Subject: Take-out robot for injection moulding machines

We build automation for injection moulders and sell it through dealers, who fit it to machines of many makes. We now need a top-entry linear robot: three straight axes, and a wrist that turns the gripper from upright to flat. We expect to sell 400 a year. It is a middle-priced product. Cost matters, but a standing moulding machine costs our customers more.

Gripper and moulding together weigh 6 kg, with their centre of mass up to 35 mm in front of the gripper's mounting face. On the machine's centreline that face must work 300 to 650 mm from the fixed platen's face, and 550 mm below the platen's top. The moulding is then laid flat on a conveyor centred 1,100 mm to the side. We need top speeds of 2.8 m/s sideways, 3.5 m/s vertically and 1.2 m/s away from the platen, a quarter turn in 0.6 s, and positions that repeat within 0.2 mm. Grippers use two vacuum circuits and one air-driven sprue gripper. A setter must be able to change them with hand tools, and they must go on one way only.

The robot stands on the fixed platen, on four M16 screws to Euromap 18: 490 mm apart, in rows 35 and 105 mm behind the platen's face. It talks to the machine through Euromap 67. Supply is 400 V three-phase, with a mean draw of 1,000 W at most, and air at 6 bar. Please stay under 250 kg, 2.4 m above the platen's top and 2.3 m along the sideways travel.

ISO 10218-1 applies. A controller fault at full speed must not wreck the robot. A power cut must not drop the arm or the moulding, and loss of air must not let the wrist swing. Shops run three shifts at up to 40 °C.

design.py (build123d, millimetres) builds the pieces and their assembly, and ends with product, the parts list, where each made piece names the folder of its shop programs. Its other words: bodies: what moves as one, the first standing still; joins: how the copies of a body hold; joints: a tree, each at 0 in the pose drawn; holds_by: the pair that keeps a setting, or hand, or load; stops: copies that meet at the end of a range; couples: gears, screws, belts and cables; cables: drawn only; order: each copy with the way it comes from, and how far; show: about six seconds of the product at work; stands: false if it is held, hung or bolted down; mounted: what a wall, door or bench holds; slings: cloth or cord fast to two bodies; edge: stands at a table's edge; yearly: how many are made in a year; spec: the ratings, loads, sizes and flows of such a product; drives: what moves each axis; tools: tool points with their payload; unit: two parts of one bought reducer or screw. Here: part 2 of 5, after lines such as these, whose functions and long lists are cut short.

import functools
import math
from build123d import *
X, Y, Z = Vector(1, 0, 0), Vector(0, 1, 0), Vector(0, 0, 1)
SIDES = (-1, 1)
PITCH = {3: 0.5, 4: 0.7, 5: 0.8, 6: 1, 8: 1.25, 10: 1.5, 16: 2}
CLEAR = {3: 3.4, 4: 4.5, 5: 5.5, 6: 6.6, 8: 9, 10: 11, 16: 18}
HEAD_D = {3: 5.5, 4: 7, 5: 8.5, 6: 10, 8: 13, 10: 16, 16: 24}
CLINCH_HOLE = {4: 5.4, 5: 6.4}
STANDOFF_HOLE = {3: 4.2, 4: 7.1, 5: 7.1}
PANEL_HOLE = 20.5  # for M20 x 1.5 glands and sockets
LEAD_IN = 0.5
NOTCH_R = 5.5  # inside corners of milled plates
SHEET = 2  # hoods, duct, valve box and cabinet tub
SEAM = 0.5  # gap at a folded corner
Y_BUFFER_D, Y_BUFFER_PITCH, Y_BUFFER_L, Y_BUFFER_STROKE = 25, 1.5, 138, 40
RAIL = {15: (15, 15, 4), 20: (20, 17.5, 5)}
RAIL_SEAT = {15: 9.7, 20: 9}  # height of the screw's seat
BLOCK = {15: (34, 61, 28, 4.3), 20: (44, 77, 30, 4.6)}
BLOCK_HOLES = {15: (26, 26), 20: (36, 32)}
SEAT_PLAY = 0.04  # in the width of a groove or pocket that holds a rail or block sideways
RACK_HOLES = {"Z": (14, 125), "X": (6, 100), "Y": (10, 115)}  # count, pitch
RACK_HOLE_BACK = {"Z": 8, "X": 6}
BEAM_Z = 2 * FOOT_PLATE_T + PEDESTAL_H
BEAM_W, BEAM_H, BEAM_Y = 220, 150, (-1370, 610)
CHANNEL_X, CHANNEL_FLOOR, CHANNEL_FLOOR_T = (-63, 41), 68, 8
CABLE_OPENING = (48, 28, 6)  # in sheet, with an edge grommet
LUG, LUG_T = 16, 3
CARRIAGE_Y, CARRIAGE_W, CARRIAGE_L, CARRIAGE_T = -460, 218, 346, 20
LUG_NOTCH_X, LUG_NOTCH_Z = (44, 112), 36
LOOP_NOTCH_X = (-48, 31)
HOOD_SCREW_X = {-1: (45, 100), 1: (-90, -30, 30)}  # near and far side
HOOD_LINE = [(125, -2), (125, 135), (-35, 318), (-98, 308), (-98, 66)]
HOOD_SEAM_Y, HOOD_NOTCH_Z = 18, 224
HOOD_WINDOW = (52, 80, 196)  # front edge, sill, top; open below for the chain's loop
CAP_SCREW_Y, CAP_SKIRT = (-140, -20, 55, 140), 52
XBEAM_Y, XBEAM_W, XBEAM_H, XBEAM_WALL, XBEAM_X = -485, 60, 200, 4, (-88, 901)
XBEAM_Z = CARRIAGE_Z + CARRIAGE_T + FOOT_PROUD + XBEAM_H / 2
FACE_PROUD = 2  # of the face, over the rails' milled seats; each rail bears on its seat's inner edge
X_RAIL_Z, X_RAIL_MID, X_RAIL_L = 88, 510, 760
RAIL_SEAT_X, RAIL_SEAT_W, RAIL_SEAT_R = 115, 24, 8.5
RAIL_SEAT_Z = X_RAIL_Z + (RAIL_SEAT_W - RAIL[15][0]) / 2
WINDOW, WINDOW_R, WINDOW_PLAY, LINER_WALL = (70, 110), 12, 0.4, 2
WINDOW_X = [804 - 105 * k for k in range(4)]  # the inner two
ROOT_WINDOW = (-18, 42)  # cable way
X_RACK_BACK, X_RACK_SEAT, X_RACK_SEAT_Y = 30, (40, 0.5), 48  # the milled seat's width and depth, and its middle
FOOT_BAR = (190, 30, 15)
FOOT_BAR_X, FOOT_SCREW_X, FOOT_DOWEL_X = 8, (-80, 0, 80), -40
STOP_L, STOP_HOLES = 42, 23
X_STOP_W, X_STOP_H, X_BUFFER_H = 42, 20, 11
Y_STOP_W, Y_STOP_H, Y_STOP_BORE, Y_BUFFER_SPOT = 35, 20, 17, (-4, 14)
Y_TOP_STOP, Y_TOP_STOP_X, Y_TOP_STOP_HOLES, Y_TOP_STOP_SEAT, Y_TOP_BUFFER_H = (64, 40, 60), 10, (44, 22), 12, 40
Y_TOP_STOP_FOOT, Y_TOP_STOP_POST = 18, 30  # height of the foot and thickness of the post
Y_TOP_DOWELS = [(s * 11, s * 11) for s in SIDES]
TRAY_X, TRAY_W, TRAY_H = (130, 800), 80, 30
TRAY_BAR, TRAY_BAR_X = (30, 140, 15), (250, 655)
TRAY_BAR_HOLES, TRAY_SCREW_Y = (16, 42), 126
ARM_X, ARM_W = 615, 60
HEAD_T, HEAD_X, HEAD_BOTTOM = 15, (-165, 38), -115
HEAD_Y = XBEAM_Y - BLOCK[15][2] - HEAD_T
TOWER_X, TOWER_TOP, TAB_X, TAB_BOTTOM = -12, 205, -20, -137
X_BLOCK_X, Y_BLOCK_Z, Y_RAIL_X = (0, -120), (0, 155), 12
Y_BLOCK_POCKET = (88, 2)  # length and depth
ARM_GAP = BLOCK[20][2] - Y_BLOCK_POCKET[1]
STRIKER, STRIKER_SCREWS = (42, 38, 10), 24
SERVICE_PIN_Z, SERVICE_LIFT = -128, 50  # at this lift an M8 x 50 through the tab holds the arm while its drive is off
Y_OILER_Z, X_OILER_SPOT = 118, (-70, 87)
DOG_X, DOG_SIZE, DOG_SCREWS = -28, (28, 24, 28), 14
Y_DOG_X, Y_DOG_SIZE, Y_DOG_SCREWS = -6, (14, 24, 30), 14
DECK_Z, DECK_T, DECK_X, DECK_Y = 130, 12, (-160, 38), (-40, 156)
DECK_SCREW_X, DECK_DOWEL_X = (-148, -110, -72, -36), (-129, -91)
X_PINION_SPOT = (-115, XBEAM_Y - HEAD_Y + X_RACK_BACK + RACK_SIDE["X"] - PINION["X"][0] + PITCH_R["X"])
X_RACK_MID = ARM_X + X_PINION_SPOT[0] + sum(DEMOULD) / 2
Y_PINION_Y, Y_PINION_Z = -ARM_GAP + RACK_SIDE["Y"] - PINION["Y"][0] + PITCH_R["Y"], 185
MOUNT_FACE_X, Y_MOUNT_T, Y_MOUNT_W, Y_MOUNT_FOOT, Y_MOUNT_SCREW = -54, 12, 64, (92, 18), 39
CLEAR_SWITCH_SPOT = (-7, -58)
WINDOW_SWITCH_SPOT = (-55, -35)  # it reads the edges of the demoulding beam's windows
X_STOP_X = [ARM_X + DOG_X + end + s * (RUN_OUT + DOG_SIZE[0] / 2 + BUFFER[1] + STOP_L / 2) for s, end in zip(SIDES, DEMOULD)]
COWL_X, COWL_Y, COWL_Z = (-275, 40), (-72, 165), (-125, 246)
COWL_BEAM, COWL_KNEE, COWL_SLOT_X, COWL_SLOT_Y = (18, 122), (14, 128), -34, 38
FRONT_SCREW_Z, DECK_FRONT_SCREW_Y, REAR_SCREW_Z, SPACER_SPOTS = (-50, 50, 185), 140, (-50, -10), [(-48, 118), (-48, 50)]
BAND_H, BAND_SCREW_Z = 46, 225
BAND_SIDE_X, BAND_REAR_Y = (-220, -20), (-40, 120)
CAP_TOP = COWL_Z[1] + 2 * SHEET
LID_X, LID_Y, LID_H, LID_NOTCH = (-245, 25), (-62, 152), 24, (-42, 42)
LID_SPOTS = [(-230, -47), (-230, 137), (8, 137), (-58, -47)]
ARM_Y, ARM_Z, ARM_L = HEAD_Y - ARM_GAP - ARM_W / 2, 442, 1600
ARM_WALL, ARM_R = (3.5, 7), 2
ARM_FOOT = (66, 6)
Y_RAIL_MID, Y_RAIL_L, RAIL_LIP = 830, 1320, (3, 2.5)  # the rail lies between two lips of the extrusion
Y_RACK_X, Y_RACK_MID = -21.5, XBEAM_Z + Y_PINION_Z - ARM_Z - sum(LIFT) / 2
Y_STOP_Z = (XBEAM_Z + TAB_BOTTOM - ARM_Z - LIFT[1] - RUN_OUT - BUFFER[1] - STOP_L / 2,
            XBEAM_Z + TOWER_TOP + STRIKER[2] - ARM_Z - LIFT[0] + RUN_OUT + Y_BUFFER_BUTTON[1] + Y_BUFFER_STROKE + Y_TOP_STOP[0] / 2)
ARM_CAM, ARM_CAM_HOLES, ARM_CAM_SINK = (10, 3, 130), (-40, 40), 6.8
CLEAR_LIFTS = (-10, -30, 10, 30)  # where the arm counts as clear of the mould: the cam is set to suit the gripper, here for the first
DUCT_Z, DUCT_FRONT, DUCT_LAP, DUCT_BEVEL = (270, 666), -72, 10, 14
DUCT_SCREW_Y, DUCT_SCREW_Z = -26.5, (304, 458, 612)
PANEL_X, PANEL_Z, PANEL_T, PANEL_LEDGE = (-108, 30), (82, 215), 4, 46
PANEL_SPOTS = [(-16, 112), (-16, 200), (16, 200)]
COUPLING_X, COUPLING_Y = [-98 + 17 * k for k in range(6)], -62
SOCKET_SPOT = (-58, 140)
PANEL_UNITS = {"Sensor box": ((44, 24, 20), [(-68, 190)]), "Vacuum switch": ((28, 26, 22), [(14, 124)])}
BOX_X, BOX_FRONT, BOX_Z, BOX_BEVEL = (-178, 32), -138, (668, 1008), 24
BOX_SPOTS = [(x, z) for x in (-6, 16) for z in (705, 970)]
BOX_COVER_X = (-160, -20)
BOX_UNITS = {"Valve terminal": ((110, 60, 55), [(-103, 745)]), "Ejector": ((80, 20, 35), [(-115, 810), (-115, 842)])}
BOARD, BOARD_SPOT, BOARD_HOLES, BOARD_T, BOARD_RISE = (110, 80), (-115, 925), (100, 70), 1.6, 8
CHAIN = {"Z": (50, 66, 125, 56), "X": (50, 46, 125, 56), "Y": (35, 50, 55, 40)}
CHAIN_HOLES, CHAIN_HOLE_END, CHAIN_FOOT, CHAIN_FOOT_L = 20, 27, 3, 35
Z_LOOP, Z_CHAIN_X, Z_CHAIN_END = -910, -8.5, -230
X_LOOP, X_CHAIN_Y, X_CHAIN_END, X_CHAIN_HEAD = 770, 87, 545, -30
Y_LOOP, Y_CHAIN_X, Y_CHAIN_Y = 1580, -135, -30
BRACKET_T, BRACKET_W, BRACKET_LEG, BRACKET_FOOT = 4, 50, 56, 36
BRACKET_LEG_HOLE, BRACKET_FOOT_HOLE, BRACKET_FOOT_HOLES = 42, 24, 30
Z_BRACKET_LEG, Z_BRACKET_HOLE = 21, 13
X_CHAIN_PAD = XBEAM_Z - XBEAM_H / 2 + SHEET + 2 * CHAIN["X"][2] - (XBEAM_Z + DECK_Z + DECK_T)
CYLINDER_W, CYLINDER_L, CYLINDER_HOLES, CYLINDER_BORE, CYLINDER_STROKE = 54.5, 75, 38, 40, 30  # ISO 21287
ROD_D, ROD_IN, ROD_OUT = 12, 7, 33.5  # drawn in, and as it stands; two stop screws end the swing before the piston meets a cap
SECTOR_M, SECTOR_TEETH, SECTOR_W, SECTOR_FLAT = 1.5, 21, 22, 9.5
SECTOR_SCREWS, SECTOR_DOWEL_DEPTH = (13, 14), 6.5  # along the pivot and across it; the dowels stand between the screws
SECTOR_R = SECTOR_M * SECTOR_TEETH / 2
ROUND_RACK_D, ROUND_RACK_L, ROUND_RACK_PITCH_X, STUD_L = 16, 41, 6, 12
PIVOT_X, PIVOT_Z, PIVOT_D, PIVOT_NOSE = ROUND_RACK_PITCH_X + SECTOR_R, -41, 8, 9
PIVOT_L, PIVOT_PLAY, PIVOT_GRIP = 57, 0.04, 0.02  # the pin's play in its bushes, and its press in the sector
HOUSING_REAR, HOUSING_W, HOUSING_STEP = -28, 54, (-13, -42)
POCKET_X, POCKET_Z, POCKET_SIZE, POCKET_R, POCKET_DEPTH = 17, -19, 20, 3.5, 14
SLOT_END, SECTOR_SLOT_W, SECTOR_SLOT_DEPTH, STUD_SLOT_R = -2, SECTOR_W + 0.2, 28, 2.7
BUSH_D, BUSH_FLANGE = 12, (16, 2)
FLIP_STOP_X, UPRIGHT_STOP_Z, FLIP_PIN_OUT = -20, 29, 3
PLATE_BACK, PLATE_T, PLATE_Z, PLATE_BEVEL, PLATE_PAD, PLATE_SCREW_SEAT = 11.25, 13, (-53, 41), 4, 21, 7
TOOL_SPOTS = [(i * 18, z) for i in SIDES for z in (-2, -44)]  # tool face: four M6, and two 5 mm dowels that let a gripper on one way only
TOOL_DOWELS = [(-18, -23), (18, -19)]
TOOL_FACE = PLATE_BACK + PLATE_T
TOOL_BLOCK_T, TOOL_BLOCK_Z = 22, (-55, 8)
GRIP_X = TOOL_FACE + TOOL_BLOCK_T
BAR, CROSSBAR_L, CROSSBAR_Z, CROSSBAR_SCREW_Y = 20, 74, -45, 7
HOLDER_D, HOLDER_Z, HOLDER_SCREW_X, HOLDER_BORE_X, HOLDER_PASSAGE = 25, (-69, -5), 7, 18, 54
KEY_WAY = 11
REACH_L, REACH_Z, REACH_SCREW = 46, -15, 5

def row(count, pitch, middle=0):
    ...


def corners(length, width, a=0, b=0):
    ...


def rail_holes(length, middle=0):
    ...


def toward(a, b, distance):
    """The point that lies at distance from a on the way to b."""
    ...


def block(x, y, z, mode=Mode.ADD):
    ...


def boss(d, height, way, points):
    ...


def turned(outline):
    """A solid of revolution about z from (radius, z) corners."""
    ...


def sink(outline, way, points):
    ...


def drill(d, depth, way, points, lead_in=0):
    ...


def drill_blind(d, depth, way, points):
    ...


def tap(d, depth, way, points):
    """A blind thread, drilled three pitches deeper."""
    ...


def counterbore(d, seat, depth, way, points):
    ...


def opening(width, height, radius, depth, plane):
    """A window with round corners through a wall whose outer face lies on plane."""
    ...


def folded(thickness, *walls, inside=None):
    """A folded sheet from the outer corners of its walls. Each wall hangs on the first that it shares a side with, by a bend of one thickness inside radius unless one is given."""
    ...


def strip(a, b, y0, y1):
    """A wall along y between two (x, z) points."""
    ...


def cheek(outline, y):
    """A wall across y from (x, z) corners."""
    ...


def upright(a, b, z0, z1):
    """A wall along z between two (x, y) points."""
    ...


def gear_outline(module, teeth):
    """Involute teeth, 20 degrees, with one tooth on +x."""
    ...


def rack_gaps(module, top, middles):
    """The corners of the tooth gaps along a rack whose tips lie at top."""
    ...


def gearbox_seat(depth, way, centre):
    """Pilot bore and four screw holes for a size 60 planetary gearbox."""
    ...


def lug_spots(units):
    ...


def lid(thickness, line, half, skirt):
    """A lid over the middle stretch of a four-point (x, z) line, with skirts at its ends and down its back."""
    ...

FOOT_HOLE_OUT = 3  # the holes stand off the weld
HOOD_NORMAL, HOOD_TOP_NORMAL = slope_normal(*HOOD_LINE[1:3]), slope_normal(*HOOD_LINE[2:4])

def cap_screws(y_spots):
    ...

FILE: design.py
def carriage_hood(side, beam_y, foot_notch, hem):
    """Half of the hood: front, slope and top lip, with its side wall and back. It straddles the demoulding beam."""
    foot, knee, ridge, eave, step = HOOD_LINE
    y, seam = side * (CARRIAGE_L / 2 + SHEET), HOOD_SEAM_Y + side * SEAM
    inner, rear = y - side * (SHEET + SEAM), -BEAM_W / 2
    notch = toward(knee, ridge, (HOOD_NOTCH_Z - knee[1]) / HOOD_NORMAL.X)
    front = [(foot[0], a, z) for a, z in ((y, foot[1]), (y, knee[1]), (beam_y, knee[1]), *(foot_notch or [(beam_y, foot[1])]))]
    slope = [(p[0], a, p[1]) for p, a in ((knee, inner), (ridge, inner), (ridge, seam), (notch, seam), (notch, beam_y), (knee, beam_y))]
    wall = [foot, knee, toward(ridge, knee, 3), toward(eave, step, 3), step, (rear, step[1]), *hem]
    with BuildPart() as part:
        add(folded(SHEET, front, slope, strip(ridge, toward(ridge, eave, 50), inner, seam), cheek(wall, y), strip(toward(eave, step, 8), toward(step, eave, 6), y, side * SEAM)))
        drill(CLEAR[4], SHEET, Y * side, [(x, y, CARRIAGE_T / 2) for x in HOOD_SCREW_X[side]])
        drill(CLINCH_HOLE[4], SHEET, HOOD_TOP_NORMAL, cap_screws([a for a in CAP_SCREW_Y if (a - seam) * side > 0]))
        if side < 0:
            for k in range(6):
                x, z = toward(knee, ridge, 45 + 24 * k)
                opening(70, 7, 3, SHEET, Plane((x, -100, z), Y, HOOD_NORMAL))
    return part.part


def make_near_hood():
    front, sill, top = HOOD_WINDOW
    (rear, slot), bottom = LOOP_NOTCH_X, HOOD_LINE[0][1]
    return carriage_hood(-1, XBEAM_Y - CARRIAGE_Y - FACE_PROUD - 3, None, [(-BEAM_W / 2, LUG_NOTCH_Z), (rear, LUG_NOTCH_Z), (rear, top), (front, top), (front, sill), (slot, sill), (slot, bottom)])


def make_far_hood():
    beam_y, (rear, front), bottom = XBEAM_Y - CARRIAGE_Y + XBEAM_W + 3, LUG_NOTCH_X, HOOD_LINE[0][1]
    cable_way = [(beam_y, 75), (beam_y + 52, 75), (beam_y + 52, bottom)]  # to the tray
    return carriage_hood(1, beam_y, cable_way, [(-BEAM_W / 2, bottom), (rear, bottom), (rear, LUG_NOTCH_Z), (front, LUG_NOTCH_Z), (front, bottom)])


def make_carriage_cap():
    with BuildPart() as part:
        add(lid(SHEET, HOOD_LINE[1:], CARRIAGE_L / 2 + 2 * SHEET, CAP_SKIRT))
        drill(CLEAR[4], SHEET, -HOOD_TOP_NORMAL, cap_screws(CAP_SCREW_Y))
    return part.part


def chain_bracket(leg, hole):
    """Foot on z = 0 toward +x; the chain's end lies on the upright leg's outer face, x = 0."""
    w = BRACKET_W / 2
    with BuildPart() as part:
        add(folded(BRACKET_T, strip((0, 0), (0, leg), -w, w), strip((0, 0), (BRACKET_FOOT, 0), -w, w)))
        drill(4, BRACKET_T, -X, [(0, y, hole) for y in row(2, CHAIN_HOLES)])
        drill(CLEAR[4], BRACKET_T, -Z, [(BRACKET_FOOT_HOLE, y, 0) for y in row(2, BRACKET_FOOT_HOLES)])
    return part.part


def make_chain_bracket():
    return chain_bracket(BRACKET_LEG, BRACKET_LEG_HOLE)


def make_z_chain_bracket():
    return chain_bracket(Z_BRACKET_LEG, Z_BRACKET_HOLE)  # the chain's end reaches into the beam's root window


# ---------------------------------------------------------------- Demoulding beam; the rails' seats are y = 0

XBEAM_MID, XBEAM_L = sum(XBEAM_X) / 2, XBEAM_X[1] - XBEAM_X[0]
Z_SHELF = BEAM_Z + CHANNEL_FLOOR + 2 * CHAIN["Z"][2] - XBEAM_Z
X_STOP_SCREWS = [p for x in X_STOP_X for p in corners(STOP_HOLES, STOP_HOLES, x)]


def windows(y, way, wall):
    """The liners' halves bear on the ends, and have play at the sides."""
    width, height = WINDOW[0] + WINDOW_PLAY, WINDOW[1]
    for x in WINDOW_X:
        opening(width, height, WINDOW_R, wall, Plane((x, y, 0), X, way))
    opening(height, width, WINDOW_R, wall, Plane((ROOT_WINDOW[0], y, ROOT_WINDOW[1]), X, way))


FACE_T = XBEAM_WALL + FACE_PROUD


def face_blank():
    with BuildPart() as part:
        with BuildSketch(Plane.XZ.offset(FACE_PROUD)), Locations((XBEAM_MID, 0)):
            Rectangle(XBEAM_L, XBEAM_H)
        extrude(amount=-FACE_T)
        windows(-FACE_PROUD, -Y, FACE_T)
    return part.part


def make_x_beam_face():
    y = -FACE_PROUD
    with BuildPart() as part:
        add(face_blank())
        for s in SIDES:
            opening(2 * (XBEAM_X[1] - RAIL_SEAT_X), RAIL_SEAT_W, RAIL_SEAT_R, FACE_PROUD, Plane((XBEAM_X[1], y, s * RAIL_SEAT_Z), X, -Y))
        drill(4, XBEAM_WALL, -Y, [(x, 0, s * X_RAIL_Z) for s in SIDES for x in rail_holes(X_RAIL_L, X_RAIL_MID)])
        drill(4, FACE_T, -Y, [(x, y, Z_SHELF - BRACKET_FOOT_HOLE) for x in row(2, BRACKET_FOOT_HOLES, Z_CHAIN_X)])
        drill(5, FACE_T, -Y, [(x, y, z) for x, z in X_STOP_SCREWS])
        drill(8, FACE_T, -Y, [(x, y, z) for x, z in ((153, -26), (888, -42))])  # threads for the transport's straps
    return part.part


def channel_blank():
    h = XBEAM_H / 2
    flange = lambda z: [(XBEAM_X[0], XBEAM_WALL, z), (XBEAM_X[1], XBEAM_WALL, z), (XBEAM_X[1], XBEAM_W, z), (XBEAM_X[0], XBEAM_W, z)]
    with BuildPart() as part:
        add(folded(XBEAM_WALL, upright((XBEAM_X[0], XBEAM_W), (XBEAM_X[1], XBEAM_W), -h, h), flange(h), flange(-h)))
        windows(XBEAM_W, Y, XBEAM_WALL)
    return part.part


X_RACK_Z = XBEAM_H / 2 - X_RACK_SEAT[1]


def make_x_beam_channel():
    """The rack's seat is milled on the welded beam, like those of the rails and the feet."""
    with BuildPart() as part:
        add(channel_blank())
        opening(2 * (XBEAM_X[1] - RAIL_SEAT_X), X_RACK_SEAT[0], RAIL_SEAT_R, X_RACK_SEAT[1], Plane((XBEAM_X[1], X_RACK_SEAT_Y, XBEAM_H / 2), X, Z))
        drill(4, XBEAM_WALL, Z, [(x, X_RACK_BACK + RACK_HOLE_BACK["X"], X_RACK_Z) for x in row(*RACK_HOLES["X"], X_RACK_MID)])
        drill(4, XBEAM_WALL, -Z, [(x, y, -XBEAM_H / 2) for x in TRAY_BAR_X for y in TRAY_BAR_HOLES])
    return part.part


def make_x_beam_end():
    with BuildPart() as part:
        with BuildSketch(Plane.YZ), Locations((XBEAM_W / 2, 0)):
            RectangleRounded(XBEAM_W, XBEAM_H, 2)
        extrude(amount=XBEAM_WALL)
    return part.part


def make_window_liner():
    """One half of a window's lining; the weld closes the seams between the two."""
    x, z, y = WINDOW[0] / 2, WINDOW[1] / 2, (-FACE_PROUD, XBEAM_W)
    with BuildPart() as part:
        add(folded(LINER_WALL, strip((-x, z), (x, z), *y), *(strip((s * x, z), (s * x, SEAM / 2), *y) for s in SIDES), inside=WINDOW_R - LINER_WALL))
    return part.part


def make_foot_bar():
    length, width, t = FOOT_BAR
    with BuildPart() as part:
        with BuildSketch():
            Rectangle(length, width)
        extrude(amount=t)
        drill(CLEAR[8], t, Z, [(x, -FOOT_HOLE_OUT, t) for x in FOOT_SCREW_X])
        drill(6, t, -Z, [(FOOT_DOWEL_X, -FOOT_HOLE_OUT, 0)], LEAD_IN)
    return part.part


def make_x_stop():
    """Stands on z = 0; its buffer points along +x."""
    with BuildPart() as part:
        with BuildSketch():
            RectangleRounded(STOP_L, X_STOP_W, 3)
        extrude(amount=X_STOP_H)
        counterbore(5, 6, X_STOP_H, Z, [(x, y, X_STOP_H) for x, y in corners(STOP_HOLES, STOP_HOLES)])
        tap(6, 12, X, [(STOP_L / 2, 0, X_BUFFER_H)])
    return part.part


def make_tray_bar():
    width, length, t = TRAY_BAR
    with BuildPart() as part:
        with BuildSketch(), Locations((0, length / 2)):
            Rectangle(width, length)
        extrude(amount=-t)
        counterbore(4, 5, t, -Z, [(0, y, -t) for y in TRAY_BAR_HOLES])
        drill(4, t, Z, [(0, TRAY_SCREW_Y, 0)])
    return part.part


def make_chain_tray():
    """Carries the cables and the chain's lower run behind the demoulding beam; underside on z = 0."""
    near, far = XBEAM_W + 1, XBEAM_W + TRAY_W
    with BuildPart() as part:
        add(folded(SHEET, [(TRAY_X[0], near, 0), (TRAY_X[1], near, 0), (TRAY_X[1], far, 0), (TRAY_X[0], far, 0)], upright((TRAY_X[0], far), (TRAY_X[1], far), 0, TRAY_H)))
        drill(CLEAR[4], SHEET, -Z, [(x, TRAY_SCREW_Y, 0) for x in TRAY_BAR_X])
        drill(CLINCH_HOLE[4], SHEET, -Z, [(X_CHAIN_END + CHAIN_HOLE_END, y, 0) for y in row(2, CHAIN_HOLES, X_CHAIN_Y)])
    return part.part


# ---------------------------------------------------------------- Head

X_BLOCK_SPOTS = [(x, s * X_RAIL_Z) for x in X_BLOCK_X for s in SIDES]
X_BLOCK_SCREWS = [p for x, z in X_BLOCK_SPOTS for p in corners(*BLOCK_HOLES[15], x, z)]
X_BLOCK_DOWELS = [(x, X_RAIL_Z + BLOCK[15][0] / 2 + 2.5) for x in X_BLOCK_X]  # each upper block's outer side bears on a 5 mm dowel; the lower blocks follow their rail
Y_BLOCK_SCREWS = [p for z in Y_BLOCK_Z for p in corners(*BLOCK_HOLES[20][::-1], Y_RAIL_X, z)]
Y_MOUNT_SCREWS = [(MOUNT_FACE_X + Y_MOUNT_T / 2, Y_PINION_Y + s * Y_MOUNT_SCREW) for s in SIDES]
X_CHAIN_LANE = XBEAM_Y - HEAD_Y + X_CHAIN_Y
X_CHAIN_SCREWS = [(X_CHAIN_HEAD + CHAIN_HOLE_END, y) for y in row(2, CHAIN_HOLES, X_CHAIN_LANE)]


Y_DOG_Z = TAB_BOTTOM + Y_DOG_SIZE[2] / 2
Y_DOG_SPOTS = [(Y_DOG_X, z) for z in row(2, Y_DOG_SCREWS, Y_DOG_Z)]
DOG_SPOTS = [(DOG_X, z) for z in row(2, DOG_SCREWS)]
STRIKER_SPOTS = [(x, HEAD_T / 2) for x in row(2, STRIKER_SCREWS, Y_TOP_STOP_X)]


def make_head_plate():
    """Carries the demoulding blocks on its inner face and the arm's blocks on its outer one. but for its tab."""
    rear, front = HEAD_X
    with BuildPart() as part:
        with BuildSketch(Plane.XZ) as outline:
            Polygon((rear, HEAD_BOTTOM), (TAB_X, HEAD_BOTTOM), (TAB_X, TAB_BOTTOM), (front, TAB_BOTTOM), (front, TOWER_TOP), (TOWER_X, TOWER_TOP), (TOWER_X, DECK_Z), (rear, DECK_Z), align=None)
            fillet([v for v in outline.vertices() if (v.X, v.Y) in ((TAB_X, HEAD_BOTTOM), (TOWER_X, DECK_Z))], NOTCH_R)
            with Locations((-110, 0)):
                RectangleRounded(70, 100, 12, mode=Mode.SUBTRACT)
        extrude(amount=-HEAD_T)
        for z in Y_BLOCK_Z:
            opening(BLOCK[20][0] + SEAT_PLAY, Y_BLOCK_POCKET[0], NOTCH_R, Y_BLOCK_POCKET[1], Plane((Y_RAIL_X, 0, z), X, -Y))
        drill(5, HEAD_T, -Y, [(x, 0, z) for x, z in X_BLOCK_DOWELS], LEAD_IN)
        drill(CLEAR[4], HEAD_T, -Y, [(x, 0, z) for x, z in X_BLOCK_SCREWS])
        drill(CLEAR[5], HEAD_T, -Y, [(x, 0, z) for x, z in (*Y_BLOCK_SCREWS, *Y_DOG_SPOTS, *DOG_SPOTS)])
        drill(4, HEAD_T, -Y, [(x, 0, z) for x, z in SPACER_SPOTS])
        drill(8, HEAD_T, -Y, [(x, 0, z) for x, z in (CLEAR_SWITCH_SPOT, WINDOW_SWITCH_SPOT, (Y_RACK_X, Y_OILER_Z), (Y_RAIL_X, SERVICE_PIN_Z))])
        tap(5, 13.5, Z, [(x, y, TOWER_TOP) for x, y in STRIKER_SPOTS])
        tap(6, 13, Z, [(x, HEAD_T / 2, DECK_Z) for x in DECK_SCREW_X])
        drill_blind(5, 12, Z, [(x, HEAD_T / 2, DECK_Z) for x in DECK_DOWEL_X])
        tap(4, 10, X, [(front, HEAD_T / 2, z) for z in FRONT_SCREW_Z])
        tap(4, 10, -X, [(rear, HEAD_T / 2, z) for z in REAR_SCREW_Z])
    return part.part


def make_dog():
    """Meets the buffers of the demoulding stroke."""
    length, height, width = DOG_SIZE
    with BuildPart() as part:
        with BuildSketch(Plane.XZ):
            RectangleRounded(length, width, 2)
        extrude(amount=-height)
        drill(5, height, -Y, [(0, 0, z) for _, z in DOG_SPOTS])
    return part.part


def make_y_dog():
    """Reaches between the arm's rail and rack to meet its lower buffer."""
    width, height, length = Y_DOG_SIZE
    with BuildPart() as part:
        with BuildSketch(Plane.XZ):
            RectangleRounded(width, length, 1)
        extrude(amount=height)
        drill(5, height, Y, [(0, 0, z) for z in row(2, Y_DOG_SCREWS)])
    return part.part


def make_striker():
    """Lies on the head plate's tower, above the pinion, and meets the arm's upper buffer.."""
    length, width, t = STRIKER
    with BuildPart() as part:
        with BuildSketch(), Locations((Y_TOP_STOP_X, Y_TOP_BUFFER_H - ARM_GAP)):
            RectangleRounded(length, width, 3)
        extrude(amount=t)
        counterbore(5, 5.5, t, Z, [(x, y, t) for x, y in STRIKER_SPOTS])
    return part.part


def make_drive_deck():
    """Lies on the head plate and reaches over the beam."""
    (rear, front), (near, far), t = DECK_X, DECK_Y, DECK_T
    arm, tower, past = -ARM_W / 2 - 4, TOWER_X - 7, HEAD_T + 8
    with BuildPart() as part:
        with BuildSketch() as outline:
            Polygon((rear, near), (arm, near), (arm, -2), (tower, -2), (tower, past), (front, past), (front, far), (rear, far), align=None)
            fillet([v for v in outline.vertices() if (v.X, v.Y) in ((arm, -2), (tower, past))], NOTCH_R)
        extrude(amount=t)
        gearbox_seat(t, Z, (*X_PINION_SPOT, t))
        counterbore(6, 6.5, t, Z, [(x, HEAD_T / 2, t) for x in DECK_SCREW_X])
        drill(5, t, Z, [(x, HEAD_T / 2, t) for x in DECK_DOWEL_X], LEAD_IN)
        drill(6, t, Z, [(x, y, t) for x, y in Y_MOUNT_SCREWS])
        drill(4, t, Z, [(x, y, t) for x, y in X_CHAIN_SCREWS])
        drill(8, t, Z, [(*X_OILER_SPOT, t)])
        tap(4, 10, X, [(front, DECK_FRONT_SCREW_Y, t / 2)])
    return part.part


Y_MOUNT_DROP = Y_PINION_Z - DECK_Z - DECK_T


def make_y_mount():
    """Holds the vertical axis' gearbox, whose face is x = 0.."""
    w, foot, shoulder = Y_MOUNT_W / 2, Y_MOUNT_FOOT[0] / 2, Y_MOUNT_FOOT[1] - Y_MOUNT_DROP
    with BuildPart() as part:
        with BuildSketch(Plane.YZ) as outline:
            Polygon((-foot, -Y_MOUNT_DROP), (foot, -Y_MOUNT_DROP), (foot, shoulder), (w - 3, shoulder), (w - 3, w), (3 - w, w), (3 - w, shoulder), (-foot, shoulder), align=None)
            fillet(outline.vertices().group_by(Axis.Y)[-1], 8)
            fillet([v for v in outline.vertices() if v.Y == shoulder and abs(v.X) < w], 3.5)
        extrude(amount=Y_MOUNT_T)
        gearbox_seat(Y_MOUNT_T, -X, (0, 0, 0))
        drill(CLEAR[6], Y_MOUNT_FOOT[1], Z, [(Y_MOUNT_T / 2, s * Y_MOUNT_SCREW, shoulder) for s in SIDES])
    return part.part


FRONT_SCREWS = [*((HEAD_T / 2, z) for z in FRONT_SCREW_Z), (DECK_FRONT_SCREW_Y, DECK_Z + DECK_T / 2)]


def make_head_front():
    (rear, x), (near, far), (bottom, top), (beam_y, beam_z) = COWL_X, COWL_Y, COWL_Z, COWL_BEAM
    height, width = CHAIN["X"][:2]
    with BuildPart() as part:
        add(folded(SHEET, [(x, y, z) for y, z in ((near, bottom), (beam_y, bottom), (beam_y, beam_z), (far, beam_z), (far, top), (near, top))], upright((x, far), (rear, far), beam_z, top)))
        opening(width + 6, height + 8, 3, SHEET, Plane((x, X_CHAIN_LANE, DECK_Z + DECK_T + X_CHAIN_PAD + height / 2), Y, X))
        drill(CLEAR[4], SHEET, X, [(x, y, z) for y, z in FRONT_SCREWS])
        drill(CLINCH_HOLE[4], SHEET, Y, [(a, far, BAND_SCREW_Z) for a in BAND_SIDE_X])
    return part.part


def make_head_side():
    """The tapered side, with the back that closes the head under the vertical axis' motor."""
    (rear, _), (near, far), (bottom, top) = COWL_X, COWL_Y, COWL_Z
    waist, gap, beam_y = HEAD_X[0] - SHEET, SHEET + SEAM, COWL_BEAM[0]
    foot, knee, shoulder = (waist, bottom), (waist, COWL_KNEE[0]), (rear, COWL_KNEE[1])
    back = [(rear, y, z) for y, z in ((near, shoulder[1]), (far - gap, shoulder[1]), (far - gap, top), (near, top))]
    with BuildPart() as part:
        add(folded(SHEET, cheek([(COWL_SLOT_X, bottom), foot, knee, shoulder, (rear, top), (COWL_SLOT_X, top)], near), back,
                   strip(shoulder, knee, near + 2 * gap, beam_y), strip(knee, foot, near + 2 * gap, beam_y)))
        drill(CLEAR[4], SHEET, -Y, [(x, near, z) for x, z in SPACER_SPOTS])
        drill(CLEAR[4], SHEET, -X, [(waist, HEAD_T / 2, z) for z in REAR_SCREW_Z])
        drill(CLINCH_HOLE[4], SHEET, -X, [(rear, y, BAND_SCREW_Z) for y in BAND_REAR_Y])
    return part.part


def make_head_cap():
    """The arm passes through its notch; the front skirt runs on in front of the arm."""
    rear, front, near, far = COWL_X[0] - SHEET, COWL_X[1] + SHEET, COWL_Y[0] - SHEET, COWL_Y[1] + SHEET
    slot_x, slot_y, gap, hem = COWL_SLOT_X - SHEET, COWL_SLOT_Y, SHEET + SEAM, CAP_TOP - BAND_H
    with BuildPart() as part:
        add(folded(SHEET, [(x, y, CAP_TOP) for x, y in ((front, slot_y), (front, far), (rear, far), (rear, near), (slot_x, near), (slot_x, slot_y))],
                   upright((front, near), (front, far), hem, CAP_TOP), upright((rear, near), (rear, far), hem, CAP_TOP),
                   upright((rear + gap, near), (slot_x, near), hem, CAP_TOP), upright((rear + gap, far), (front - gap, far), hem, CAP_TOP)))
        opening(140, 194, 6, SHEET, Plane((-145, 45, CAP_TOP), X, Z))  # cables
        opening(100, 74, 6, SHEET, Plane((-105, 105, CAP_TOP), X, Z))  # motor and its plug
        drill(STANDOFF_HOLE[4], SHEET, Z, [(x, y, CAP_TOP) for x, y in LID_SPOTS])
        drill(CLEAR[4], SHEET, Y, [(x, far, BAND_SCREW_Z) for x in BAND_SIDE_X])
        drill(CLEAR[4], SHEET, -X, [(rear, y, BAND_SCREW_Z) for y in BAND_REAR_Y])
    return part.part


LID_TOP = CAP_TOP + LID_H
LID_OPENING = Plane((Y_CHAIN_X, Y_CHAIN_Y, LID_TOP), X, Z)
LID_BRACKET_Y = Y_CHAIN_Y + CHAIN["Y"][0] / 2
LID_BRACKET_SCREWS = [(x, LID_BRACKET_Y + BRACKET_FOOT_HOLE) for x in row(2, BRACKET_FOOT_HOLES, Y_CHAIN_X)]


def make_head_lid():
    (rear, front), (near, far), (slot_x, slot_y), gap = LID_X, LID_Y, LID_NOTCH, SHEET + SEAM
    with BuildPart() as part:
        add(folded(SHEET, [(x, y, LID_TOP) for x, y in ((front, slot_y), (front, far), (rear, far), (rear, near), (slot_x, near), (slot_x, slot_y))],
                   upright((front, slot_y), (front, far), CAP_TOP, LID_TOP), upright((rear, near), (rear, far), CAP_TOP, LID_TOP),
                   upright((rear + gap, near), (slot_x, near), CAP_TOP, LID_TOP), upright((rear + gap, far), (front - gap, far), CAP_TOP, LID_TOP)))
        opening(92, 66, 3, SHEET, Plane((X_PINION_SPOT[0] + 13, X_PINION_SPOT[1], LID_TOP), X, Z))  # motor and its plug
        opening(*CABLE_OPENING, SHEET, LID_OPENING)
        drill(CLEAR[4], SHEET, Z, [(x, y, LID_TOP) for x, y in LID_SPOTS])
        drill(CLINCH_HOLE[4], SHEET, Z, [(x, y, LID_TOP) for x, y in LID_BRACKET_SCREWS])
    return part.part


# ---------------------------------------------------------------- Vertical arm

ARM_FACE = ARM_W / 2
ARM_HOLLOW = (ARM_W - 2 * ARM_WALL[0], ARM_W - 2 * ARM_WALL[1])
Y_STOP_SCREWS = corners(STOP_HOLES, STOP_HOLES, 0, Y_STOP_Z[0])
Y_TOP_STOP_SCREWS = corners(*Y_TOP_STOP_HOLES[::-1], Y_TOP_STOP_X, Y_STOP_Z[1])
RAIL_GROOVE, RAIL_GROOVE_Z = RAIL[20][0] + SEAT_PLAY, row(2, Y_RAIL_L, Y_RAIL_MID)
Y_RACK_SCREW_Z = row(*RACK_HOLES["Y"], Y_RACK_MID)
ARM_CAM_Z = [XBEAM_Z + CLEAR_SWITCH_SPOT[1] - ARM_Z - lift - ARM_CAM[2] / 2 for lift in CLEAR_LIFTS]
ARM_CAM_SCREWS = [[(CLEAR_SWITCH_SPOT[0], middle + z) for z in ARM_CAM_HOLES] for middle in ARM_CAM_Z]
SWITCH_SCREWS = [(x, z + s * (size[0] + LUG) / 2) for size, spots in [PANEL_UNITS["Vacuum switch"]] for x, z in spots for s in SIDES]
SENSOR_BOX_SCREWS = lug_spots({"Sensor box": PANEL_UNITS["Sensor box"]})


def make_arm():
    wall = ARM_WALL[1]
    with BuildPart() as part:
        with BuildSketch():
            RectangleRounded(ARM_W, ARM_W, ARM_R)
            RectangleRounded(*ARM_HOLLOW, 0.5, mode=Mode.SUBTRACT)
        extrude(amount=ARM_L)
        for s in SIDES:
            block([Y_RAIL_X + s * (RAIL_GROOVE / 2 + w) for w in (0, RAIL_LIP[0])], (ARM_FACE, ARM_FACE + RAIL_LIP[1]), RAIL_GROOVE_Z)
        drill(5, wall, Y, [(Y_RAIL_X, ARM_FACE, z) for z in rail_holes(Y_RAIL_L, Y_RAIL_MID)] + [(x, ARM_FACE, z) for x, z in Y_STOP_SCREWS])
        drill(6, wall, Y, [(x, ARM_FACE, z) for x, z in Y_TOP_STOP_SCREWS])
        drill(6, wall, Y, [(Y_TOP_STOP_X - x, ARM_FACE, Y_STOP_Z[1] - z) for z, x in Y_TOP_DOWELS], LEAD_IN)
        drill(CLEAR[8], wall, Y, [(Y_RAIL_X, ARM_FACE, XBEAM_Z + SERVICE_PIN_Z - ARM_Z - SERVICE_LIFT)])
        drill(3, wall, Y, [(x, ARM_FACE, z) for x, z in sum(ARM_CAM_SCREWS, [])])
        drill(CLEAR[4], wall, Y, [(Y_RACK_X, ARM_FACE, z) for z in Y_RACK_SCREW_Z])
        drill(8, wall, -Y, [(Y_RACK_X, -ARM_FACE, z) for z in Y_RACK_SCREW_Z])  # way in for the rack's screws
        drill(5, wall, -Y, [(x, -ARM_FACE, z) for x, z in (*PANEL_SPOTS, *BOX_SPOTS)])
        drill(4, wall, -Y, [(x, -ARM_FACE, z) for x, z in SWITCH_SCREWS])
        for s in SIDES:
            tap(4, 10, X * s, [(s * ARM_FACE, DUCT_SCREW_Y, z) for z in DUCT_SCREW_Z])
    return part.part


def make_arm_foot():
    side, t = ARM_FOOT
    with BuildPart() as part:
        with BuildSketch():
            RectangleRounded(side, side, 4)
        extrude(amount=-t)
        drill(5, t, Z, [(x, y, 0) for x, y in corners(CYLINDER_HOLES, CYLINDER_HOLES)])  # ISO 21287 hole square
        drill(8, t, Z, [(0, 0, 0)])
    return part.part


def make_y_stop():
    """Stands on z = 0; its buffer points along +x."""
    with BuildPart() as part:
        with BuildSketch():
            RectangleRounded(STOP_L, Y_STOP_W, 3)
            Circle(Y_STOP_BORE / 2, mode=Mode.SUBTRACT)
        extrude(amount=Y_STOP_H)
        counterbore(5, 4, Y_STOP_H, Z, [(x, y, Y_STOP_H) for x, y in corners(STOP_HOLES, STOP_HOLES)])
        drill(6, STOP_L / 2, X, [(STOP_L / 2, *Y_BUFFER_SPOT)])
    return part.part


def make_y_top_stop():
    """Catches the arm at the bottom of its stroke: two dowels take the blow, four screws its moment. Stands on z = 0."""
    (length, width, height), foot, post = Y_TOP_STOP, Y_TOP_STOP_FOOT, Y_TOP_STOP_POST
    with BuildPart() as part:
        with BuildSketch():
            RectangleRounded(length, width, 3)
        extrude(amount=foot)
        with BuildSketch():
            Rectangle(post, width)
        extrude(amount=height)
        counterbore(6, foot - Y_TOP_STOP_SEAT, foot, Z, [(x, y, foot) for x, y in corners(*Y_TOP_STOP_HOLES)])
        drill_blind(6, 7, -Z, [(x, y, 0) for x, y in Y_TOP_DOWELS])
        drill(Y_BUFFER_D, post, X, [(post / 2, 0, Y_TOP_BUFFER_H)])  # M25 x 1.5
    return part.part


def make_arm_cam():
    """Damps the head's switch while the arm is clear of the mould."""
    width, t, length = ARM_CAM
    with BuildPart() as part:
        with BuildSketch(Plane.XZ):
            RectangleRounded(width, length, 2)
        extrude(amount=-t)
        sink([(ARM_CAM_SINK / 2, 0), (CLEAR[3] / 2, (CLEAR[3] - ARM_CAM_SINK) / 2), (CLEAR[3] / 2, -t)], Y, [(0, t, z) for z in ARM_CAM_HOLES])
    return part.part

def make_duct():
    x, b = ARM_FACE + SHEET, DUCT_BEVEL
    with BuildPart() as part:
        add(folded(SHEET, upright((b - x, DUCT_FRONT), (x - b, DUCT_FRONT), *DUCT_Z),
                   *(upright((s * (x - b), DUCT_FRONT), (s * x, DUCT_FRONT + b), *DUCT_Z) for s in SIDES),
                   *(upright((s * x, DUCT_FRONT + b), (s * x, DUCT_LAP - ARM_FACE), *DUCT_Z) for s in SIDES)))
        for s in SIDES:
            drill(CLEAR[4], SHEET, X * s, [(s * x, DUCT_SCREW_Y, z) for z in DUCT_SCREW_Z])
    return part.part


def make_service_panel():
    """Carries the gripper's socket, switches and hose couplings."""
    (left, right), (bottom, top), y = PANEL_X, PANEL_Z, -ARM_FACE
    with BuildPart() as part:
        add(folded(PANEL_T, upright((left, y), (right, y), bottom, top), [(left, y, bottom), (right, y, bottom), (right, y - PANEL_LEDGE, bottom), (left, y - PANEL_LEDGE, bottom)]))
        drill(CLEAR[5], PANEL_T, Y, [(x, y, z) for x, z in PANEL_SPOTS])
        drill(CLEAR[4], PANEL_T, Y, [(x, y, z) for x, z in SWITCH_SCREWS])
        drill(4, PANEL_T, Y, [(x, y, z) for x, z in SENSOR_BOX_SCREWS])
        drill(PANEL_HOLE, PANEL_T, Y, [(SOCKET_SPOT[0], y, SOCKET_SPOT[1])])
        drill(10, PANEL_T, -Z, [(x, COUPLING_Y, bottom) for x in COUPLING_X])
    return part.part


BOX_COVER_SCREWS = [(x, z) for x in BOX_COVER_X for z in (BOX_Z[0] + 14, BOX_Z[1] - 14)]
BOX_CHAIN_Y = HEAD_Y - ARM_Y + Y_CHAIN_Y - 2 * CHAIN["Y"][2]
BOX_BRACKET_Y = BOX_CHAIN_Y - CHAIN["Y"][0] / 2
BOX_BRACKET_SCREWS = [(x, BOX_BRACKET_Y - BRACKET_FOOT_HOLE) for x in row(2, BRACKET_FOOT_HOLES, Y_CHAIN_X)]
BOX_OPENINGS = [Plane((Y_CHAIN_X, BOX_CHAIN_Y, BOX_Z[1]), X, Z), Plane((0, (DUCT_FRONT - ARM_FACE) / 2 - 2, BOX_Z[0]), X, -Z)]
BOARD_SCREWS = corners(*BOARD_HOLES, *BOARD_SPOT)


def make_valve_box():
    left, right, y, b = BOX_X[0] + SEAM, BOX_X[1] - SEAM, -ARM_FACE, BOX_BEVEL + 1
    shelf = lambda z: [(x, a, z) for x, a in ((left, y), (right, y), (right, BOX_FRONT + b), (right - b, BOX_FRONT), (left, BOX_FRONT))]
    with BuildPart() as part:
        add(folded(SHEET, upright((left, y), (right, y), *BOX_Z), *map(shelf, BOX_Z),
                   *(upright((left + 6, BOX_FRONT), (right - b - 6, BOX_FRONT), z, z - s * 24) for s, z in zip(SIDES, BOX_Z))))
        drill(CLEAR[5], SHEET, Y, [(x, y, z) for x, z in BOX_SPOTS])
        drill(CLINCH_HOLE[4], SHEET, Y, [(x, y, z) for x, z in lug_spots(BOX_UNITS)])
        drill(STANDOFF_HOLE[3], SHEET, Y, [(x, y, z) for x, z in BOARD_SCREWS])
        drill(CLINCH_HOLE[4], SHEET, -Y, [(x, BOX_FRONT, z) for x, z in BOX_COVER_SCREWS])
        drill(CLINCH_HOLE[4], SHEET, Z, [(x, a, BOX_Z[1]) for x, a in BOX_BRACKET_SCREWS])
        for plane in BOX_OPENINGS:
            opening(*CABLE_OPENING, SHEET, plane)
    return part.part


def make_valve_cover():
    left, right, y, b = BOX_X[0] - SHEET, BOX_X[1] + SHEET, BOX_FRONT - SHEET, BOX_BEVEL
    with BuildPart() as part:
        add(folded(SHEET, upright((left, y), (right - b, y), *BOX_Z), upright((left, y), (left, -ARM_FACE), *BOX_Z),
                   upright((right - b, y), (right, y + b), *BOX_Z), upright((right, y + b), (right, -ARM_FACE), *BOX_Z)))
        drill(CLEAR[4], SHEET, -Y, [(x, y, z) for x, z in BOX_COVER_SCREWS])
    return part.part


def make_io_board():
    """Bus node of the arm: drives the valves and reads the switches.."""
    with BuildPart() as part:
        with BuildSketch():
            Rectangle(*BOARD)
            with GridLocations(*BOARD_HOLES, 2, 2):
                Circle(1.6, mode=Mode.SUBTRACT)
        extrude(amount=BOARD_T)
    return part.part


# ---------------------------------------------------------------- Wrist and gripper

HOUSING_BOTTOM = PIVOT_Z - PIVOT_NOSE
POCKET_ROOF = POCKET_Z + POCKET_SIZE / 2


def make_wrist_housing():
    front, w, (step_x, step_z) = PIVOT_X + PIVOT_NOSE, HOUSING_W / 2, HOUSING_STEP
    with BuildPart() as part:
        with BuildSketch(Plane.XZ) as outline:
            Polygon((HOUSING_REAR, 0), (HOUSING_REAR, step_z), (step_x, step_z), (step_x, HOUSING_BOTTOM), (front, HOUSING_BOTTOM), (front, 0), align=None)
            fillet(outline.vertices().group_by(Axis.Y)[0].sort_by(Axis.X)[-1], PIVOT_NOSE)
        extrude(amount=w, both=True)
        opening(2 * front, SECTOR_SLOT_W, NOTCH_R, SECTOR_SLOT_DEPTH, Plane((front + SLOT_END, 0, HOUSING_BOTTOM), X, -Z))  # slot for the sector
        drill(ROUND_RACK_D, -HOUSING_BOTTOM, Z, [(0, 0, 0)], LEAD_IN)
        for s in SIDES:
            drill(BUSH_D, w, Y * s, [(PIVOT_X, s * w, PIVOT_Z)], LEAD_IN)
            for i in SIDES:  # pockets for the nuts, and open slots for the studs
                opening(POCKET_SIZE, POCKET_SIZE, POCKET_R, POCKET_DEPTH, Plane((i * POCKET_X, s * w, POCKET_Z), X, Y * s))
                opening(CLEAR[5], 2 * w - CYLINDER_HOLES + CLEAR[5], STUD_SLOT_R, -POCKET_ROOF + 1, Plane((i * CYLINDER_HOLES / 2, s * w, 0), X, Z))
        tap(5, 12, -Z, [(FLIP_STOP_X, 0, step_z)])
    return part.part


ROUND_RACK_GAPS = [PIVOT_Z + ROD_OUT + math.pi * SECTOR_M * (1.5 - k) for k in range(9)]
ROUND_RACK_OUTLINE = [(0, STUD_L), (3.2, STUD_L), (4, STUD_L - 0.8), (4, 2.5), (3.1, 2.5), (3.1, 0), (ROUND_RACK_D / 2 - 0.52, 0), (ROUND_RACK_D / 2 - 0.02, -LEAD_IN),
                      (ROUND_RACK_D / 2 - 0.02, LEAD_IN - ROUND_RACK_L), (ROUND_RACK_D / 2 - 0.52, -ROUND_RACK_L), (0, -ROUND_RACK_L)]


def make_wrist_rack():
    """Its M8 stud screws into the piston rod, with thread locker; the shoulder is z = 0, the teeth face +x."""
    tips = ROUND_RACK_PITCH_X + SECTOR_M
    with BuildPart() as part:
        add(turned(ROUND_RACK_OUTLINE))
        with BuildSketch(Plane.XZ):
            Polygon((tips, -ROUND_RACK_L - 1), *((x, z) for z, x in rack_gaps(SECTOR_M, tips, ROUND_RACK_GAPS[::-1])), (tips, 2), (tips + 2, 2), (tips + 2, -ROUND_RACK_L - 1), align=None)
        extrude(amount=ROUND_RACK_D, both=True, mode=Mode.SUBTRACT)
    return part.part


def make_sector():
    """Axis along z; the flat on +x carries the flip plate."""
    with BuildPart() as part:
        with BuildSketch():
            add(gear_outline(SECTOR_M, SECTOR_TEETH))
            with Locations((SECTOR_FLAT, 0)):
                Rectangle(SECTOR_R, 4 * SECTOR_R, align=(Align.MIN, Align.CENTER), mode=Mode.SUBTRACT)
        extrude(amount=SECTOR_W / 2, both=True)
        drill(PIVOT_D - PIVOT_PLAY - PIVOT_GRIP, SECTOR_W, Z, [(0, 0, SECTOR_W / 2)], LEAD_IN)
        tap(4, 7.5, X, [(SECTOR_FLAT, y, z) for z, y in corners(*SECTOR_SCREWS)])
        drill_blind(4, SECTOR_DOWEL_DEPTH, X, [(SECTOR_FLAT, y, 0) for y in row(2, SECTOR_SCREWS[1])])
    return part.part


def make_pivot_pin():
    """Ground: it slides through the bushes, which are 8 H7 once they are pressed in, and is tight in the sector."""
    r, half = (PIVOT_D - PIVOT_PLAY) / 2, PIVOT_L / 2
    with BuildPart() as part:
        add(turned([(0, -half), (r - LEAD_IN, -half), (r, LEAD_IN - half), (r, half - LEAD_IN), (r - LEAD_IN, half), (0, half)]))
    return part.part


FLIP_PIN_Z = FLIP_STOP_X - PIVOT_X


def make_flip_plate():
    """The sector is screwed and dowelled to the pad on its back. A set screw stops it upright, and a hard pin meets the housing's screw when it lies flat."""
    (bottom, top), bevel, pad = PLATE_Z, PLATE_BEVEL, PLATE_PAD / 2
    with BuildPart() as part:
        with BuildSketch(Plane.XZ):
            Polygon((PLATE_BACK, bottom), (TOOL_FACE, bottom), (TOOL_FACE, top - bevel), (TOOL_FACE - bevel, top), (PLATE_BACK, top),
                    (PLATE_BACK, pad), (SECTOR_FLAT, pad), (SECTOR_FLAT, -pad), (PLATE_BACK, -pad), align=None)
        extrude(amount=HOUSING_W / 2, both=True)
        counterbore(4, PLATE_SCREW_SEAT, TOOL_FACE - SECTOR_FLAT, X, [(TOOL_FACE, y, z) for y, z in corners(*SECTOR_SCREWS)])
        drill_blind(4, SECTOR_DOWEL_DEPTH, -X, [(SECTOR_FLAT, 0, z) for z in row(2, SECTOR_SCREWS[1])])
        drill_blind(6, 12 - FLIP_PIN_OUT, -X, [(PLATE_BACK, 0, FLIP_PIN_Z)])
        drill(6, PLATE_T, X, [(TOOL_FACE, y, z) for y, z in (*TOOL_SPOTS, (0, UPRIGHT_STOP_Z))])
        drill(5, PLATE_T, X, [(TOOL_FACE, y, z) for y, z in TOOL_DOWELS], LEAD_IN)
    return part.part


def make_tool_block():
    t = TOOL_BLOCK_T
    with BuildPart() as part:
        with BuildSketch(Plane.YZ.offset(TOOL_FACE)), Locations((0, sum(TOOL_BLOCK_Z) / 2)):
            RectangleRounded(HOUSING_W, TOOL_BLOCK_Z[1] - TOOL_BLOCK_Z[0], 3)
        extrude(amount=t)
        counterbore(6, 8, t, X, [(GRIP_X, y, z) for y, z in TOOL_SPOTS])
        drill(5, t, -X, [(TOOL_FACE, y, z) for y, z in TOOL_DOWELS], LEAD_IN)
        drill(5, t, X, [(GRIP_X, s * CROSSBAR_SCREW_Y, CROSSBAR_Z) for s in SIDES])
        counterbore(6, 8, t, -X, [(TOOL_FACE, 0, REACH_Z)])
    return part.part


def make_crossbar():
    with BuildPart() as part:
        with BuildSketch(Plane.XZ), Locations((BAR / 2, 0)):
            Rectangle(BAR, BAR)
        extrude(amount=CROSSBAR_L / 2, both=True)
        drill(CLEAR[5], BAR, X, [(BAR, s * CROSSBAR_SCREW_Y, 0) for s in SIDES])
        drill(KEY_WAY, BAR, X, [(BAR, y, z - CROSSBAR_Z) for y, z in TOOL_SPOTS if abs(z - CROSSBAR_Z) < BAR / 2])  # the tool screws come out through these at a change of gripper
        for s in SIDES:
            drill(5, CROSSBAR_L / 2 - TOOL_SPOTS[-1][0], Y * s, [(HOLDER_SCREW_X, s * CROSSBAR_L / 2, 0)])
    return part.part


def make_cup_holder():
    """Swivels on its clamp screw, so that the cup can face the moulding. The vacuum passes from the M5 fitting on top to the M8 stem below."""
    bottom, top = HOLDER_Z
    with BuildPart() as part:
        with BuildSketch(Plane.XY.offset(bottom)), Locations((HOLDER_D / 2, 0)):
            Rectangle(HOLDER_D, BAR)
        extrude(amount=top - bottom)
        drill_blind(8 - PITCH[8], HOLDER_PASSAGE, -Z, [(HOLDER_BORE_X, 0, bottom)])
        drill(8, 11, -Z, [(HOLDER_BORE_X, 0, bottom)])
        drill(5, top - bottom - HOLDER_PASSAGE, Z, [(HOLDER_BORE_X, 0, top)])
        drill(CLEAR[5], BAR, Y, [(HOLDER_SCREW_X, BAR / 2, CROSSBAR_Z)])
    return part.part


def make_reach_bar():
    with BuildPart() as part:
        with BuildSketch(Plane.YZ):
            Rectangle(BAR, BAR)
        extrude(amount=REACH_L)
        tap(6, 13, -X, [(0, 0, 0)])
        tap(4, 11, X, [(REACH_L, 0, s * REACH_SCREW) for s in SIDES])
    return part.part


# ---------------------------------------------------------------- Bought pieces

def hexagon(across_flats, height, z=0, mode=Mode.ADD):
    points = [Vector(across_flats / math.sqrt(3), 0, z).rotate(Axis.Z, 60 * k) for k in range(6)]
    add(Solid.extrude(Face(Wire.make_polygon(points)), Z * height), mode=mode)


def standard_size(name):
    return ([float(v) for v in name.split()[1].lstrip("M").split("x")] + [0])[:2]


@functools.cache
def standard(name):
    """A standard part by its name, such as ISO4762 M5x20."""
    kind, (d, length) = name.split()[0], standard_size(name)
    r, tip = d / 2, min(0.12 * d, 0.6)
    shank = [(0, -length), (r - tip, -length), (r, tip - length)]
    with BuildPart() as part:
        if kind == "ISO4762":
            head = HEAD_D[d] / 2
            add(turned([*shank, (r, 0), (head, 0), (head, 0.9 * d), (head - 0.1 * d, d), (0, d)]))
            hexagon({4: 3, 5: 4, 6: 5, 8: 6, 10: 8, 16: 14}[d], 0.55 * d, 0.45 * d, Mode.SUBTRACT)
        elif kind == "ISO7380":
            add(turned([*shank, (r, 0), (0.95 * d, 0), (0.95 * d, 0.08 * d), (0.86 * d, 0.22 * d), (0.39 * d, 0.55 * d), (0, 0.55 * d)]))
            hexagon({3: 2, 4: 2.5, 5: 3}[d], 0.35 * d, 0.2 * d, Mode.SUBTRACT)
        elif kind == "ISO10642":
            add(turned([*shank, (r, -0.62 * d), (1.12 * d, 0), (0, 0)]))
            hexagon(2, 1.2, -1.2, Mode.SUBTRACT)
        elif kind == "ISO4026":
            add(turned([*shank, (r, 0), (0, 0)]))
            hexagon(d / 2, 0.39 * length, -0.39 * length, Mode.SUBTRACT)
        elif kind == "ISO2338":
            add(turned([(0, 0), (0.8 * r, 0), (r, 0.1 * d), (r, length - 0.1 * d), (0.8 * r, length), (0, length)]))
        elif kind == "ROD":
            add(turned([*shank, (r, 0), (0, 0)]))
        elif kind == "CLINCH":
            body, neck = {4: 7.9, 5: 8.7}[d] / 2, CLINCH_HOLE[d] / 2
            add(turned([(r, -0.9), (neck, -0.9), (neck, 0), (body, 0), (body, 2), (r, 2)]))
        elif kind == "STUD":
            add(turned([(0, 0), (r, 0), (r, length - tip), (r - tip, length), (0, length)]))
        elif kind == "STANDOFF":
            add(turned([(r, 0), (STANDOFF_HOLE[d] / 2, 0), (STANDOFF_HOLE[d] / 2, length), (r, length)]))
        else:
            height = {"ISO4035": {5: 2.7, 8: 4}}.get(kind, {5: 4.7})[d]
            hexagon({5: 8, 8: 13}[d], height)
            if kind == "ISO7040":
                add(turned([(r, height), (0.75 * d, height), (0.64 * d, 1.24 * d), (r, 1.24 * d)]))
            drill(d, d, -Z, [(0, 0, 0)])
    return part.part


def rail_section(size, play=0):
    width, height, _ = RAIL[size]
    half = [(width / 2, 0), (width / 2, 0.4 * height), (width / 2 - 2, 0.55 * height), (width / 2 - 2, 0.65 * height), (width / 2, 0.8 * height), (width / 2, height + play)]
    return [(y + play, z) for y, z in half] + [(-y - play, z) for y, z in half[::-1]]


def make_rail(size, length):
    """The caps over its screws are left off"""
    _, height, screw = RAIL[size]
    with BuildPart() as part:
        with BuildSketch(Plane.YZ):
            Polygon(*rail_section(size), align=None)
        extrude(amount=length / 2, both=True)
        counterbore(screw, height - RAIL_SEAT[size], height, Z, [(x, 0, height) for x in rail_holes(length)])
    return part.part


BLOCK_THREAD = 7.5


def make_ball_block(size):
    """Steel body between two return caps with wipers, and a grease nipple at +x; z = 0 is the rail's seat."""
    width, length, top, under = BLOCK[size]
    with BuildPart() as part:
        block((-0.33 * length, 0.33 * length), (-width / 2, width / 2), (under, top))
        block((-length / 2, length / 2), (0.5 - width / 2, width / 2 - 0.5), (under, top - 1))
        with BuildSketch(Plane.YZ):
            Polygon(*rail_section(size, 0.04), align=None)
        extrude(amount=length, both=True, mode=Mode.SUBTRACT)
        boss(6, 9, X, [(length / 2, 0, top - 6)])
        drill(RAIL[size][2], BLOCK_THREAD, Z, [(x, y, top) for x, y in corners(*BLOCK_HOLES[size])])
    return part.part
